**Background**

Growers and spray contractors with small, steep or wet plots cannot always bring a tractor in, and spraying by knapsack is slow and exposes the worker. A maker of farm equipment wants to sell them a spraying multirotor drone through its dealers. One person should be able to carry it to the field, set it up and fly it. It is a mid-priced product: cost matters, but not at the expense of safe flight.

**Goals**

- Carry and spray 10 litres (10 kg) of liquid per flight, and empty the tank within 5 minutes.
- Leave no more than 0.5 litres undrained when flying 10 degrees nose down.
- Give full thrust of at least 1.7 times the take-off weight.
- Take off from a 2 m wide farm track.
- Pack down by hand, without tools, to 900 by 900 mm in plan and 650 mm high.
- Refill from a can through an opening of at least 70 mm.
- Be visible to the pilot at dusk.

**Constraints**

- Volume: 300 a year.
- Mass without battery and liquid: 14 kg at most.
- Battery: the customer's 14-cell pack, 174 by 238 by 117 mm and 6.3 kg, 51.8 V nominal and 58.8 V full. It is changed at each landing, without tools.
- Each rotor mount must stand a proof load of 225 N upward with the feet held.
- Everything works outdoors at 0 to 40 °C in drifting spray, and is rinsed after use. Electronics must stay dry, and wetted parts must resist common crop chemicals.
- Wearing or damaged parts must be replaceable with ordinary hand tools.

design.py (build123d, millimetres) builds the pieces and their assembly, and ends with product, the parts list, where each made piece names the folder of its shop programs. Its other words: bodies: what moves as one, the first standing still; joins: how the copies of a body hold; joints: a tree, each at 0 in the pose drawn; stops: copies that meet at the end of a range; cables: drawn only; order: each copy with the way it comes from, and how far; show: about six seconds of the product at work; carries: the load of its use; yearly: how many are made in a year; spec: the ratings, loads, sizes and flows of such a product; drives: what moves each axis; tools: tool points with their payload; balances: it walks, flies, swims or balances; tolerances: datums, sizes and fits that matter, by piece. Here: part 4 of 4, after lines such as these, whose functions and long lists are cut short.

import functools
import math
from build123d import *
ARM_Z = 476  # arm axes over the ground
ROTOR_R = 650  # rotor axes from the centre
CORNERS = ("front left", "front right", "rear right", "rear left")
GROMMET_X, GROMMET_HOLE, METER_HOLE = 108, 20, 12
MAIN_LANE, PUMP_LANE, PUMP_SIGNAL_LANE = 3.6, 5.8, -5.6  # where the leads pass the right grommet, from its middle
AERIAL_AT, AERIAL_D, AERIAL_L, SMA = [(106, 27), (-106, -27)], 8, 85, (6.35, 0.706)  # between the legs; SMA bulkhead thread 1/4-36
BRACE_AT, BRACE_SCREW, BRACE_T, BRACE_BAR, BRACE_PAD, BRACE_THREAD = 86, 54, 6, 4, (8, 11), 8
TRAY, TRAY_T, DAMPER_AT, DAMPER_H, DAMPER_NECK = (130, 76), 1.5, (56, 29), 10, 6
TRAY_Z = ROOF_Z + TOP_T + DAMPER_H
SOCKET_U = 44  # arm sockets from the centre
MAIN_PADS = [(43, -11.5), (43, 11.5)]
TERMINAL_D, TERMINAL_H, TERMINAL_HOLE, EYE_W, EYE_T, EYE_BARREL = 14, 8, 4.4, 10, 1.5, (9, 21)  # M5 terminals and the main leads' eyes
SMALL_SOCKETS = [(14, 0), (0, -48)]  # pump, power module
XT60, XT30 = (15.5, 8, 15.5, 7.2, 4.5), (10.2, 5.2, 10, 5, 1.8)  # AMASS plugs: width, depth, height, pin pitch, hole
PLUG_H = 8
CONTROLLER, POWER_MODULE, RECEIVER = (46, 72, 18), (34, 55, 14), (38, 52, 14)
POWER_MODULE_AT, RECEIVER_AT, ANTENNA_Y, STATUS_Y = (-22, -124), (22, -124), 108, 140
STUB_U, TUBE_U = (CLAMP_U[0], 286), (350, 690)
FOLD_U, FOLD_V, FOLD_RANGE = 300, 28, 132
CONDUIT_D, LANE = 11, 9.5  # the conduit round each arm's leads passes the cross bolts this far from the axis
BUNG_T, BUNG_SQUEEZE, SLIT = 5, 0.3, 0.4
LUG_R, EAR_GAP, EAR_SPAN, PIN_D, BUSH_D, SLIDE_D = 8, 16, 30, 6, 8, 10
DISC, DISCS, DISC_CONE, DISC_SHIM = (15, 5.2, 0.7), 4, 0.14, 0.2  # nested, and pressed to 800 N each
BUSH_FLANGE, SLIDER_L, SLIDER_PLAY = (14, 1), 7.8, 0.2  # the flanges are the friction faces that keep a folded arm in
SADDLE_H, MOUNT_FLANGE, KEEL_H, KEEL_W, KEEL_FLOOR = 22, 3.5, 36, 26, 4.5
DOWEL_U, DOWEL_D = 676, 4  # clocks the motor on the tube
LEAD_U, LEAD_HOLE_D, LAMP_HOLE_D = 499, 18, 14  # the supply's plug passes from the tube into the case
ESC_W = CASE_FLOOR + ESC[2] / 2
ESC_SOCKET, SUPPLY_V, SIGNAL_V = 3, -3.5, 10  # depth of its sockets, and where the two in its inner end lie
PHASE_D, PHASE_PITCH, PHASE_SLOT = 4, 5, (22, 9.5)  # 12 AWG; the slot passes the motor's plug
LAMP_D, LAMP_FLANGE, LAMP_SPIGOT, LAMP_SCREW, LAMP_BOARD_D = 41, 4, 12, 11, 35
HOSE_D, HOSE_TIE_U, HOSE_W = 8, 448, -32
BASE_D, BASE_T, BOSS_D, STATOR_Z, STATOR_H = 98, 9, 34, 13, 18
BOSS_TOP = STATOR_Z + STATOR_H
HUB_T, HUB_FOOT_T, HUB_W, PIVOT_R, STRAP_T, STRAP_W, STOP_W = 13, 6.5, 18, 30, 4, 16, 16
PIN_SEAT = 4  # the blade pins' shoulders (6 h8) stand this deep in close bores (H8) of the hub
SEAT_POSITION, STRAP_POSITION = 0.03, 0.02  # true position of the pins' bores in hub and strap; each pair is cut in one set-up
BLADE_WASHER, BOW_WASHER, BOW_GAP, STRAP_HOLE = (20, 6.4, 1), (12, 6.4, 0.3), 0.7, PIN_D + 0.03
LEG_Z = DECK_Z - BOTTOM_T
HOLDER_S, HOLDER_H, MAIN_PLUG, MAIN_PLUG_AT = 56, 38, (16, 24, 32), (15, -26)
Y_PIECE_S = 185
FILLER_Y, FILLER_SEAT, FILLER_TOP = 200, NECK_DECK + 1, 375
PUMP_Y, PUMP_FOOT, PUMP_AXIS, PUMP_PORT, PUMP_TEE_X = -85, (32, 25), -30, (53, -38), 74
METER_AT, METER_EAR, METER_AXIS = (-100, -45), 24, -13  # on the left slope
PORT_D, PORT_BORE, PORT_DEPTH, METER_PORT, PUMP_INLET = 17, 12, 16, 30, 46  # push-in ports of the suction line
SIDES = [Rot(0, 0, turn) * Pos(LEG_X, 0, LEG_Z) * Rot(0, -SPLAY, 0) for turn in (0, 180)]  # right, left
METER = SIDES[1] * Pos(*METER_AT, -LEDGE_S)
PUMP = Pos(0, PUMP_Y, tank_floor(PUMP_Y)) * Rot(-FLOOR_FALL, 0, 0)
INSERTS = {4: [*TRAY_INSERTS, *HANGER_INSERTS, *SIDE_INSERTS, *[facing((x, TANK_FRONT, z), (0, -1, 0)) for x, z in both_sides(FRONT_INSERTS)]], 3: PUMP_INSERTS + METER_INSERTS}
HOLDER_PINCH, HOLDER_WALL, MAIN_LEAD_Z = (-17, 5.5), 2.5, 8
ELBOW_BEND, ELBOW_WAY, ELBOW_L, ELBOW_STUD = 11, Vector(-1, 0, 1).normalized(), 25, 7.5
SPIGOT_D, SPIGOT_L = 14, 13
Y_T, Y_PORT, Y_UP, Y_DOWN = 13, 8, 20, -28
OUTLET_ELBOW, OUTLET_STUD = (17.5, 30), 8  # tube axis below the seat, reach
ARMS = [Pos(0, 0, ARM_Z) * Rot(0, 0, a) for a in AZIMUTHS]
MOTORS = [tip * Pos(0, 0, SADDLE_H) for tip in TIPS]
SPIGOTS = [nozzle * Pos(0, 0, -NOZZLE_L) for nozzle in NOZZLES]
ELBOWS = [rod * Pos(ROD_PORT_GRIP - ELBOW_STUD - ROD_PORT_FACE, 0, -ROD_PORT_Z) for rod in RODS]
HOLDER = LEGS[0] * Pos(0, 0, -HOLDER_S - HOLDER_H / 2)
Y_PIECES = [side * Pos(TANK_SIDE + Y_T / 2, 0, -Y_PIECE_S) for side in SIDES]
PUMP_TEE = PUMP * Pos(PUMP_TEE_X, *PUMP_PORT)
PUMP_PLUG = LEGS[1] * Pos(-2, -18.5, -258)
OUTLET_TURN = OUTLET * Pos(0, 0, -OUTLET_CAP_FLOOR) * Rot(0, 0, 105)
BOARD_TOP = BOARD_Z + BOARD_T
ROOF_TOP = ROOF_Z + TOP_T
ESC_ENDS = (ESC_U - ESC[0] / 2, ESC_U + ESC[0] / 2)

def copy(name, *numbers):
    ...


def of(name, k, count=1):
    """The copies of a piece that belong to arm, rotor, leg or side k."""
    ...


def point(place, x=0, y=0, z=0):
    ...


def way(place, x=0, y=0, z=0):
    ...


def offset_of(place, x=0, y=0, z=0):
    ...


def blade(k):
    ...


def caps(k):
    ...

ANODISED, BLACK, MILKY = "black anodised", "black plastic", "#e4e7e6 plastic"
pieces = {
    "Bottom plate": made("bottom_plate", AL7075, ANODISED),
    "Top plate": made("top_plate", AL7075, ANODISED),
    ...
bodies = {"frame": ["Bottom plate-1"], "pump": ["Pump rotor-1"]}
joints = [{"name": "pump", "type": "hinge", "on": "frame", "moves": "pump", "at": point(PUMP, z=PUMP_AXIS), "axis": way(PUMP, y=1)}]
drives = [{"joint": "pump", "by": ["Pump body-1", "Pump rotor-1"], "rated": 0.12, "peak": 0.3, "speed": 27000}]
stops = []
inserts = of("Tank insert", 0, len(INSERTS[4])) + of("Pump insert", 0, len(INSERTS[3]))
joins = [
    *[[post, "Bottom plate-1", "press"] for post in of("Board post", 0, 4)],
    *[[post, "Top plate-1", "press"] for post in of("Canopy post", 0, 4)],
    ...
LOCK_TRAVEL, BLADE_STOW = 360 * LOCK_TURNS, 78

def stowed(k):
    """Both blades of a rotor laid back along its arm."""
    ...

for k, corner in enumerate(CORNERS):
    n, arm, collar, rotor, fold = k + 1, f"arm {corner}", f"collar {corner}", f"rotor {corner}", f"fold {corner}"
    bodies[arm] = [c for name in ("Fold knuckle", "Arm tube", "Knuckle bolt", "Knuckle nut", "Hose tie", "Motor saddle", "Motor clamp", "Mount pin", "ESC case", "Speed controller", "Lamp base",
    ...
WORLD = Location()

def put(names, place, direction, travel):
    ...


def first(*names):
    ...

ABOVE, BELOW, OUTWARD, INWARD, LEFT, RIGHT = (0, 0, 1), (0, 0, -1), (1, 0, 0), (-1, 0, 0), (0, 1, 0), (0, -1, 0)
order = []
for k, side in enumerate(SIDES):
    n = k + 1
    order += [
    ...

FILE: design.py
for k, arm in enumerate(ARMS):
    n = k + 1
    order += [
        {"group": f"bell {n}", "steps": [  # then balanced to ISO 21940 G6.3, with putty on its ledge
            first(f"Motor bell-{n}"), put(f"Magnet ring-{n}", arm, BELOW, 30), put(f"Motor shaft-{n}", arm, ABOVE, 40), put(f"Fan cover-{n}", arm, ABOVE, 10), put(f"Bell spacer-{n}", arm, BELOW, 35)]},
        {"group": f"motor {n}", "steps": [
            first(f"Motor base-{n}"), put([f"Lower bearing outer-{n}", f"Lower bearing inner-{n}"], arm, BELOW, 20), put(f"Circlip-{n}", arm, BELOW, 10),
            put(f"Bearing spacer-{n}", arm, ABOVE, 25), put([f"Upper bearing outer-{n}", f"Upper bearing inner-{n}"], arm, ABOVE, 12),
            put([f"Stator core-{n}", f"Winding-{n}"], arm, ABOVE, 25), put(f"@bell {n}", arm, ABOVE, 35), put(f"Shaft washer-{n}", arm, BELOW, 10), put(f"Shaft screw-{n}", arm, BELOW, 18)]},
        {"group": f"controller {n}", "steps": [first(f"ESC case-{n}"), put(f"Speed controller-{n}", arm, ABOVE, 20)]},
        {"group": f"saddle {n}", "steps": [first(f"Motor saddle-{n}"), put(of("Tie rod", k, 2), arm, INWARD, 15)]},
        {"group": f"keel {n}", "steps": [first(f"Motor clamp-{n}"), put(f"Mount pin-{n}", arm, BELOW, 25)]},
        {"group": f"knuckle {n}", "steps": [
            first(f"Fold knuckle-{n}"), put(f"Fold bush-{2 * n - 1}", arm, ABOVE, 25), put(f"Fold bush-{2 * n}", arm, BELOW, 25), put(f"Lock ring-{n}", arm, OUTWARD, 75)]},
        {"group": f"tube {n}", "steps": [first(f"Arm tube-{n}"), put(f"Arm crush tube-{3 * n}", arm, ABOVE, 38), put(f"Lead bung-{2 * n}", arm, INWARD, 10)]},  # with the harness drawn in
        {"group": f"arm {n}", "steps": [
            first(f"Arm stub-{n}"), put(of("Arm crush tube", k, 3)[:2], arm, LEFT, 38), put(f"Fold fork-{n}", arm, OUTWARD, 45),
            put(of("Fork bolt", k, 2), arm, LEFT, 50), put(of("Fork nut", k, 2), arm, RIGHT, 10), put(f"Root boot-{n}", arm, INWARD, 100),
            {"put": [f"Fold slider-{n}"], "path": [offset_of(arm, z=-SLIDER_L), offset_of(arm, y=20)]},
            put(f"@knuckle {n}", arm, OUTWARD, 50), put(f"Fold pin-{n}", arm, ABOVE, 50), put(f"Fold shim-{n}", arm, BELOW, 15),
            *[put(disc, arm, BELOW, 15) for disc in of("Disc spring", k, DISCS)], put(f"Fold nut-{n}", arm, BELOW, 15),
            put(f"Lock collar-{n}", arm, OUTWARD, 100), put(f"@tube {n}", arm, OUTWARD, 65), put(f"Knuckle bolt-{n}", arm, ABOVE, 50), put(f"Knuckle nut-{n}", arm, BELOW, 10),
            put(f"Lead bung-{2 * n - 1}", arm, INWARD, 10), {"put": [f"Hose tie-{n}"], "in_place": "tied"}, put(f"ESC end plate-{n}", arm, OUTWARD, 220), put(f"Lead sleeve-{n}", arm, ABOVE, 12),
            put(f"@controller {n}", arm, ABOVE, 15), put(f"ESC lead plate-{n}", arm, OUTWARD, 100), put(f"@saddle {n}", arm, OUTWARD, 220),
            put(f"@keel {n}", arm, BELOW, 25), put(f"@motor {n}", arm, ABOVE, 25), put(of("Motor screw", k, 4), arm, BELOW, 45),
            *[{"put": [f"{name}-{n}"], "path": [offset_of(arm, x=out), offset_of(arm, z=20)]} for name, out in (("Phase grommet", -6), ("Phase plug", 7), ("Supply plug", -7), ("Signal plug", -7))],
            {"put": [f"ESC lid-{n}"], "path": [offset_of(arm, x=-2.2), offset_of(arm, z=10)], "aside": {f"ESC end plate-{n}": offset_of(arm, x=-5)}}, put(of("Tie nut", k, 2), arm, INWARD, 10),
            put(f"Lamp base-{n}", arm, OUTWARD, 25), put(f"Lamp sleeve-{n}", arm, OUTWARD, 10), put(f"Lamp board-{n}", arm, OUTWARD, 12),
            put(f"Lamp lens-{n}", arm, OUTWARD, 12), put(of("Lamp screw", k, 2), arm, OUTWARD, 25),
            put(f"Drop rod-{n}", arm, BELOW, 10), put(of("Rod screw", k, 2), arm, BELOW, 20), put(f"Fold strap-{n}", arm, BELOW, 120), put(f"Rod elbow-{n}", arm, INWARD, 10),
            put(f"Nozzle seal-{n}", arm, BELOW, 10), put([f"Nozzle body-{n}", *caps(k)], arm, BELOW, 15)]},
        *[{"group": f"blade {b + 1}", "steps": [first(f"Pivot bush-{b + 1}"), put(blade(b), arm, ABOVE, 15)]} for b in (2 * k, 2 * k + 1)],  # moulded round it
        {"group": f"propeller {n}", "steps": [  # from a pair of blades matched to 3 g mm on a moment scale; then balanced whole, by sanding one tip
            first(f"Propeller hub-{n}"), put(copy("Blade washer", 4 * n - 3, 4 * n - 1), arm, ABOVE, 15), put(f"@blade {2 * n - 1}", arm, ABOVE, 25), put(f"@blade {2 * n}", arm, ABOVE, 25),
            put(copy("Blade washer", 4 * n - 2, 4 * n), arm, ABOVE, 10), put(of("Spring washer", k, 2), arm, ABOVE, 10), put(f"Hub strap-{n}", arm, ABOVE, 10), put(of("Blade pin", k, 2), arm, ABOVE, 28)]},
    ]
order += [
    {"group": "filler cap", "steps": [first("Filler cap-1"), put("Vent valve-1", WORLD, ABOVE, 12), put("Filler seal-1", WORLD, BELOW, 30)]},
    {"group": "tank", "steps": [
        first("Tank-1"), *[put(insert, place, ABOVE, 12) for insert, place in zip(inserts, INSERTS[4] + INSERTS[3])],
        put("Filler neck-1", WORLD, ABOVE, 10), put("Outlet neck-1", WORLD, BELOW, 10),
        put("Battery tray-1", WORLD, ABOVE, 40), put(of("Pack sill", 0, 2), WORLD, ABOVE, 40), put(of("Tray screw", 0, 4), WORLD, ABOVE, 12), {"put": of("Battery strap", 0, 2), "in_place": "threaded"},
        put("Strainer-1", WORLD, BELOW, 40), put("Outlet cap-1", WORLD, BELOW, 20), put("Outlet seal-1", WORLD, BELOW, 10), put("Outlet elbow-1", WORLD, BELOW, 12),
        put(["Pump body-1", "Pump rotor-1"], PUMP, BELOW, 20), put(of("Pump washer", 0, 4), PUMP, BELOW, 15), put(of("Pump screw", 0, 4), PUMP, BELOW, 15),
        put(["Pump tee-1", *of("Tee collar", 0, 3)], WORLD, OUTWARD, 25),
        put("Flow meter-1", METER, BELOW, 20), put(copy("Pump washer", 5, 6), METER, BELOW, 15), put(copy("Pump screw", 5, 6), METER, BELOW, 15), put("@filler cap", WORLD, ABOVE, 30)]},
    {"group": "power board", "steps": [first("Power board-1"), put(of("Arm socket", 0, 4) + of("Small socket", 0, 2) + of("Main terminal", 0, 2), WORLD, ABOVE, 10)]},
    {"group": "top plate", "steps": [first("Top plate-1"), put(of("Canopy post", 0, 4), WORLD, BELOW, 20), put(of("Damper", 0, 4), WORLD, ABOVE, 10), {"put": ["Deck seal-1"], "in_place": "wound"}]},
    first("Bottom plate-1"), put(of("Board post", 0, 4), WORLD, BELOW, 12), put(of("Aerial", 0, 2), WORLD, BELOW, 12), put(of("Aerial nut", 0, 2), WORLD, ABOVE, 10),
    put("Skirt-1", WORLD, ABOVE, 55), put(of("Skirt screw", 0, 8), WORLD, BELOW, 15),
    put("@side frame 1", WORLD, BELOW, 20), put(of("Seat screw", 0, 8), WORLD, ABOVE, 55), put("@side frame 2", WORLD, BELOW, 20), put(of("Seat screw", 1, 8), WORLD, ABOVE, 55),
    put(of("Root clamp", 0, 4), WORLD, ABOVE, 55), put(of("Clamp foot screw", 0, 16), WORLD, BELOW, 15),
    put(of("Deck brace", 0, 4), WORLD, ABOVE, 55), put(of("Brace screw", 0, 8), WORLD, BELOW, 15),
    put("@power board", WORLD, ABOVE, 55), put(of("Board screw", 0, 4), WORLD, ABOVE, 50),
    # The main leads come finished, with plug and eyes. The eyes go through the holder and the plate, and the split grommet closes round the leads.
    put("Main plug-1", SIDES[0], RIGHT, 30), put("Plug screw-1", SIDES[0], OUTWARD, 15), put(of("Lead eye", 0, 2), WORLD, ABOVE, 40), put(of("Terminal screw", 0, 2), WORLD, ABOVE, 40),
    put(["Grommet-1", "Meter grommet-1"], WORLD, ABOVE, 10), put("Status light-1", WORLD, BELOW, 15),
    *[put(f"@arm {k + 1}", arm, OUTWARD, 90) for k, arm in enumerate(ARMS)], put(of("Arm plug", 0, 4) + of("Small plug", 0, 2), WORLD, ABOVE, 40),
    put("@top plate", WORLD, ABOVE, 20), put(of("Dog screw", 0, 8) + of("Pinch screw", 0, 8) + of("Top plate screw", 0, 8) + of("Brace screw", 1, 8), WORLD, ABOVE, 40),
    put("Avionics tray-1", WORLD, ABOVE, 10), put(["Flight controller-1", "Satellite antenna-1", "Power module-1", "Receiver-1"], WORLD, ABOVE, 20),
    put("Canopy-1", WORLD, ABOVE, 60), put(of("Canopy screw", 0, 4), WORLD, ABOVE, 15),
    put("@tank", WORLD, LEFT, 420), *[put(of("Tank screw", k, 2), side, BELOW, 22) for k, side in enumerate(SIDES)], put("Pump plug-1", WORLD, OUTWARD, 40),
    *[step for k, side in enumerate(SIDES) for step in (put(f"Y piece-{k + 1}", side, OUTWARD, 40), put(f"Y screw-{k + 1}", side, OUTWARD, 25))],
    *[step for k in range(4) for step in (put(f"@propeller {k + 1}", WORLD, ABOVE, 20), put(of("Hub screw", k, 4), WORLD, ABOVE, 25))],
]


# ---------------------------------------------------------------- cables and hoses
def run(body, place, bend, *corners):
    """Points and headings along straight runs that are joined by bends of that radius."""
    corners = [Vector(c) for c in corners]
    ways = [(b - a).normalized() for a, b in zip(corners, corners[1:])]
    marks = [(corners[0], ways[0])]
    for corner, before, after in zip(corners[1:], ways, ways[1:]):
        lead = bend * math.tan(math.radians(before.get_angle(after)) / 2)
        marks += [(corner - before * lead, before), (corner + after * lead, after)]
    marks.append((corners[-1], ways[-1]))
    return [mark(body, place, p, w) for k, (p, w) in enumerate(marks) if k == 0 or (p - marks[k - 1][0]).length > 1]


def mark(body, place, at, heading):
    return [body, point(place, *at), way(place, *heading)]


def coil(arm, v, w):
    """Two loose turns in the stub: the slack that the fold draws out."""
    marks = []
    for s in (k / 12 for k in range(1, 12)):
        at, twist = Vector(0, v, w).rotate(Axis.X, 720 * s * s * (3 - 2 * s)), 2 * math.tau * 6 * s * (1 - s) / COIL_L
        marks.append(mark("frame", arm, at + Vector(COIL_U + s * COIL_L, 0, 0), (1, -twist * at.Z, twist * at.Y)))
    return marks + run("frame", arm, 0, (COIL_U + COIL_L, v, w), (FOLD_U - 20, v, w))


def cable(d, finish, through):
    return {"d": d, "finish": finish, "through": through}


RED, DARK, HOSE = "red rubber", "black rubber", "#cfd8d2 plastic"
PLUG_TOP = BOARD_TOP + XT60[2] + PLUG_H - ARM_Z
SMALL_TOP = BOARD_TOP + XT30[2] + PLUG_H
PORT_Z = TRAY_Z + TRAY_T + CONTROLLER[2] / 2
PORT_Y = CONTROLLER[1] / 2 - 3
MODULE_Z = ROOF_TOP + POWER_MODULE[2] / 2
COIL_U, COIL_L = 120, 98
PAIR, PAIR_DROP, SIGNAL_RISE = 2.05, 0.5, 2.1  # the three leads in their conduit, from its axis

# Rails, and what hangs on them:
#   51.8 V (58.8 full), 73 A in hover, 210 A at full thrust, 243 A at the controllers' limit: main plug on the leg > 2 x 8 AWG > eyes bolted to the power board.
#   The pack, with its own protection, is changed at each landing; the bay is drawn empty, and the cables end at the main plug.
#     each rotor: XT60 > 2 x 12 AWG through stub, fold and tube (18 A in hover, 52 A at full thrust, 60 A at most) > XT60 > 80 A speed controller
#     > MR60 > 3 x 12 AWG (36 A rated, 63 A for a second while it speeds up) > winding. 60 A gives the peak torque up to 4300 rpm, and 5.4 N m at 4800, where the propeller takes 4.6.
#     These leads have no fuse, since one that blew would drop the aircraft: each controller limits its own current.
#     They cross the fold in a corrugated conduit, which is fast in the tube's bung and slides in the stub. Each pair lies close together, to spare the compass.
#     pump: 5 A fuse > XT30 > 2-core lead > in-line plug on the leg, which also takes its signal lead > the pump's own controller, 2 A.
#     power module: 2 A fuse > XT30 > 2-core lead, 0.3 A.
#   12 V, 0.06 A: each speed controller > 2-core lead > lamp board.
#   5 V, 3 A: power module > flight controller > receiver, satellite antenna, status light, flow meter.
#   Signals: flight controller > one screened lead to each speed controller, and one to the pump. The motors have no encoder and no brake.
#   Radio: receiver > 2 coax tails > an aerial under each side of the body.
#   Stop: no button. The radio disarms the drives, and pulling the main plug isolates them.
cables = []
for k, (corner, arm) in enumerate(zip(CORNERS, ARMS)):
    moving, plugs = f"arm {corner}", ESC_ENDS[0] - PLUG_H
    sx, sy = (math.copysign(1, v) for v in way(arm, x=1)[:2])
    for side, colour in ((-1, DARK), (1, RED)):
        pin, v, w = side * XT60[3] / 2, side * PAIR, LANE - PAIR_DROP
        cables.append(cable(4, colour, run("frame", arm, 12.5, (SOCKET_U, pin, PLUG_TOP), (SOCKET_U, pin, 20), (66, v, 20), (92, v, w), (COIL_U, v, w)) + coil(arm, v, w)
                            + run(moving, arm, 12.5, (FOLD_U + 40, w, -v), (LEAD_U - 70, w, -v), (LEAD_U - 36, v - 1, -4), (LEAD_U - 3, v - 1, -4), (LEAD_U - 3, v - 1, ESC_W), (plugs + 3, SUPPLY_V + pin, ESC_W))))
    w = LANE + SIGNAL_RISE
    cables.append(cable(2.5, DARK, run("frame", WORLD, 8.5, (16 * sx, PORT_Y * sy, PORT_Z), (16 * sx, 50 * sy, PORT_Z), (16 * sx, 50 * sy, ARM_Z + w), point(arm, 100, 0, w), point(arm, COIL_U, 0, w)) + coil(arm, 0, w)
                        + run(moving, arm, 8.5, (FOLD_U + 40, w, 0), (LEAD_U - 50, w, 0), (LEAD_U - 18, 4, 0), (LEAD_U, 4, 0), (LEAD_U, 4, ESC_W - 1.5), (plugs + 3, SIGNAL_V, ESC_W - 1.5))))
    cables.append(cable(CONDUIT_D, BLACK, run("frame", arm, 0, (COIL_U + COIL_L, 0, LANE), (FOLD_U - 20, 0, LANE)) + run(moving, arm, 0, (FOLD_U + 40, LANE, 0), (TUBE_U[0] + BUNG_T, LANE, 0))))
    for v in (-PHASE_PITCH, 0, PHASE_PITCH):
        cables.append(cable(PHASE_D, DARK, run(moving, arm, 12.5, (ESC_ENDS[1] + PLUG_H, v, ESC_W), (ROTOR_R - 38, v, ESC_W), (ROTOR_R - 33, v, SADDLE_H + STATOR_Z - 2.5))))
    cables.append(cable(2, RED, run(moving, arm, 6.5, (plugs + 3, SIGNAL_V, ESC_W + 1.5), (LEAD_U + 3, 2, ESC_W + 1.5), (LEAD_U + 3, 2, 0), (DOWEL_U - 8, 0, 0), (TUBE_U[1] + LAMP_FLANGE, 0, 0))))
    y_piece, port = Y_PIECES[k in (0, 3)], Y_PORT * sx * sy
    cables.append(cable(HOSE_D, HOSE, [
        mark("frame", y_piece, (0, port, Y_UP - 12), ABOVE), mark("frame", y_piece, (1, port, Y_UP + 8), ABOVE), mark("frame", y_piece, (44, 7 * port, 135), (0.2, port / 16, 1)),
        mark("frame", arm, (212, 0, -25), (1, 0.4 * sx * sy, 0.1)), mark("frame", arm, (FOLD_U - 20, 18, -35), (1, 0.1, -0.1)), mark(moving, arm, (FOLD_U + 50, 16, -39), (1, -0.2, 0)),
        mark(moving, arm, (HOSE_TIE_U, 0, HOSE_W), OUTWARD), mark(moving, arm, (555, 0, HOSE_W), OUTWARD),
        *[mark(moving, ELBOWS[k], Vector(-ELBOW_BEND, 0, 0) + ELBOW_WAY * s, -ELBOW_WAY) for s in (ELBOW_L + 3, ELBOW_L - 14)]]))
for (x, y), z, colour in zip(MAIN_PADS, (MAIN_LEAD_Z, -MAIN_LEAD_Z), (RED, DARK)):
    lane, height = math.copysign(MAIN_LANE, y), BOARD_TOP + TERMINAL_H + EYE_T / 2
    cables.append(cable(6, colour, [
        mark("frame", HOLDER, (MAIN_PLUG_AT[0], MAIN_PLUG_AT[1] + MAIN_PLUG[1] / 2, z), LEFT), mark("frame", HOLDER, (MAIN_PLUG_AT[0], 14 + y / 2, z), LEFT),
        *run("frame", WORLD, 18, (GROMMET_X, lane, LEG_Z - 5), (GROMMET_X, lane, height), (BRACE_AT, lane, height)), *run("frame", WORLD, 0, (x + EYE_BARREL[1], y, height), (x + EYE_BARREL[0] + 2, y, height))]))
for (x, y), port in zip(AERIAL_AT, (RECEIVER_AT[0] + 8, RECEIVER_AT[0])):
    cables.append(cable(1.8, DARK, run("frame", WORLD, 8, (port, RECEIVER_AT[1] + RECEIVER[1] / 2 - 3, MODULE_Z), (port - 6, -56, MODULE_Z), (port - 6, -56, 492), (0.5 * x, 0.6 * y, 492),
                                       (0.7 * x, y, ARM_Z), (x, y, ARM_Z), (x, y, LEG_Z + 8))))
cables += [
    cable(4, DARK, [*run("frame", WORLD, 13, (*SMALL_SOCKETS[0], SMALL_TOP), (*SMALL_SOCKETS[0], 495), (GROMMET_X + PUMP_LANE, 0, 495), (GROMMET_X + PUMP_LANE, 0, LEG_Z - 6)),
                    mark("frame", SIDES[0], (2, 14, -26), (0, 0.6, -1)), mark("frame", SIDES[0], (0, 32, -90), (0, 0.2, -1)), mark("frame", SIDES[0], (14, 43, -Y_PIECE_S), BELOW), mark("frame", PUMP_PLUG, (0, -2, 45), (-0.2, 0.2, -1)), mark("frame", PUMP_PLUG, (0, 0, 18), BELOW)]),
    cable(4, DARK, [mark("frame", PUMP_PLUG, (0, 0, 0), BELOW), mark("frame", WORLD, (130, 22, 178), (-1, -0.4, 0)), mark("frame", PUMP, (25, 64, -16), INWARD)]),
    cable(3, RED, run("frame", WORLD, 10, (*SMALL_SOCKETS[1], SMALL_TOP), (*SMALL_SOCKETS[1], MODULE_Z), (POWER_MODULE_AT[0] + 4, -80, MODULE_Z), (POWER_MODULE_AT[0] + 4, -99.5, MODULE_Z))),
    *[cable(2.5, DARK, run("frame", WORLD, 8.5, (x, y, MODULE_Z), (x, -85, MODULE_Z), (port, -60, PORT_Z), (port, -PORT_Y, PORT_Z)))
      for x, y, port in ((POWER_MODULE_AT[0] - 4, -99.5, -8), (RECEIVER_AT[0] - 8, -101, 8))],
    cable(3, DARK, run("frame", WORLD, 12, (0, ANTENNA_Y - 30, ROOF_TOP + 6), (0, 64, ROOF_TOP + 6), (0, 48, PORT_Z), (0, PORT_Y, PORT_Z))),
    cable(2.5, DARK, run("frame", WORLD, 8.5, (0, STATUS_Y, LEG_Z), (0, STATUS_Y, 488), (8, 52, 488), (8, 52, PORT_Z), (8, PORT_Y, PORT_Z))),
    cable(2.5, DARK, [*run("frame", WORLD, 8.5, (-8, PORT_Y, PORT_Z), (-8, 52, PORT_Z), (-8, 52, 490), (-8, 10, 490), (-GROMMET_X, 0, 490), (-GROMMET_X, 0, LEG_Z - 6)),
                      mark("frame", SIDES[1], (0, -30, -90), (0, -0.2, -1)), mark("frame", SIDES[1], (13, -36, -Y_PIECE_S), BELOW), mark("frame", SIDES[1], (-30, -30, -250), INWARD), mark("frame", METER, (16, 8, -16), INWARD)]),
    cable(2, DARK, [*run("frame", WORLD, 8.5, (0, -PORT_Y, PORT_Z), (0, -58, PORT_Z), (0, -58, 496), (8, -24, 496), (94, -14, 492), (GROMMET_X + PUMP_SIGNAL_LANE, 0, 462), (GROMMET_X + PUMP_SIGNAL_LANE, 0, LEG_Z - 6)),
                    mark("frame", SIDES[0], (-3, 28, -90), (0, 0.2, -1)), mark("frame", SIDES[0], (14, 38, -Y_PIECE_S), BELOW), mark("frame", PUMP_PLUG, (-4, -3, 45), (-0.2, 0.2, -1)), mark("frame", PUMP_PLUG, (-4, 0, 18), BELOW)]),
    # Liquid: outlet > flow meter > pump > tee > a Y piece on each side of the tank > the four hoses above.
    cable(PORT_BORE, HOSE, [mark("frame", OUTLET_TURN, (10, 0, -OUTLET_ELBOW[0]), OUTWARD), mark("frame", OUTLET_TURN, (OUTLET_ELBOW[1] + 4, 0, -OUTLET_ELBOW[0]), OUTWARD),
                     mark("frame", WORLD, (-52, 122, 160), (-1, 0, 0.6)), *run("frame", METER, 0, (0, -METER_PORT, METER_AXIS), (0, PORT_DEPTH - METER_PORT, METER_AXIS))]),
    cable(PORT_BORE, HOSE, run("frame", METER, 0, (0, METER_PORT - PORT_DEPTH, METER_AXIS), (0, METER_PORT, METER_AXIS))
          + run("frame", PUMP, 0, (-PUMP_INLET, *PUMP_PORT), (PORT_DEPTH - PUMP_INLET, *PUMP_PORT))),
    cable(HOSE_D, HOSE, [mark("frame", PUMP_TEE, (0, 10, 0), LEFT), mark("frame", PUMP_TEE, (0, 28, 0), LEFT), mark("frame", WORLD, (122, 28, 152), (1, 0, 0.3)), mark("frame", WORLD, (182, 8, 192), (0.4, -0.3, 1)),
                         mark("frame", Y_PIECES[0], (0, 0, Y_DOWN - 2), ABOVE), mark("frame", Y_PIECES[0], (0, 0, Y_DOWN + 12), ABOVE)]),
    cable(HOSE_D, HOSE, [mark("frame", PUMP_TEE, (0, -10, 0), RIGHT), mark("frame", PUMP_TEE, (0, -28, 0), RIGHT), mark("frame", WORLD, (10, -158, 172), INWARD), mark("frame", WORLD, (-105, -74, 182), (-1, 1, 0)),
                         mark("frame", WORLD, (-178, -8, 198), (-0.7, 0.4, 1)), mark("frame", Y_PIECES[1], (0, 0, Y_DOWN - 2), ABOVE), mark("frame", Y_PIECES[1], (0, 0, Y_DOWN + 12), ABOVE)]),
]


def all_four(name, value):
    return {f"{name} {corner}": value for corner in CORNERS}


ALL_STOWED = {name: angle for k in range(4) for name, angle in stowed(k).items()}
DRY_GRAMS = 10500

product = {
    "name": "Folding spray quadcopter, 10 litres",
    "yearly": 300,
    "balances": True,
    "pieces": pieces,
    "bodies": bodies,
    "joins": joins,
    "joints": joints,
    "stops": stops,
    "drives": drives,
    "tools": [{"on": "Tank-1", "at": [0, 0, 260], "payload_kg": 10}],
    "tolerances": {
        "Propeller hub": {"general": "ISO 2768-mK", "features": [{"at": [x, 0, HUB_T - PIN_SEAT / 2], "d": PIN_D, "size": "H8", "position": SEAT_POSITION} for x in (-PIVOT_R, PIVOT_R)]},
        "Hub strap": {"general": "ISO 2768-mK", "features": [{"at": [x, 0, STRAP_T / 2], "d": STRAP_HOLE, "size": "H7", "position": STRAP_POSITION} for x in (-PIVOT_R, PIVOT_R)]},
    },
    "cables": cables,
    "order": order,
    "carries": [{"on": ["Tank-1"], "newtons": 100}, {"on": ["Battery tray-1"], "newtons": 62}],  # liquid, pack
    "show": [
        {"move": {**all_four("collar", LOCK_TRAVEL), **ALL_STOWED}, "seconds": 0.8},
        {"move": all_four("fold", FOLD_RANGE), "seconds": 1},
        {"move": all_four("fold", 0), "seconds": 1},
        {"move": {**all_four("collar", 0), **dict.fromkeys(ALL_STOWED, 0)}, "seconds": 0.8},
        {"light": True, "seconds": 0.4},
        {"move": {**all_four("rotor", 2160), "pump": 2160}, "seconds": 3, "steady": True},
    ],
    "spec": {
        "grams": DRY_GRAMS,
        "volts": 51.8, "watts": 3800,  # in loaded hover
        "loads": [{"on": "Motor base-1", "newtons": 225, "way": [0, 0, 1], "at": point(MOTORS[0], z=BOSS_TOP)}],  # proof load of a locked arm
        "flows": [{"of": "water", "bar": 0.02, "in": [0, FILLER_Y, FILLER_TOP - 8], "out": point(OUTLET_TURN, OUTLET_ELBOW[1] - 4, 0, -OUTLET_ELBOW[0]), "bore": 5},
                  {"of": "water", "bar": 3.5, "in": point(ELBOWS[0], *(ELBOW_WAY * (ELBOW_L - 4) - Vector(ELBOW_BEND, 0, 0))), "out": point(SPIGOTS[0], z=-SPIGOT_L - 2), "bore": 3}],
    },
}
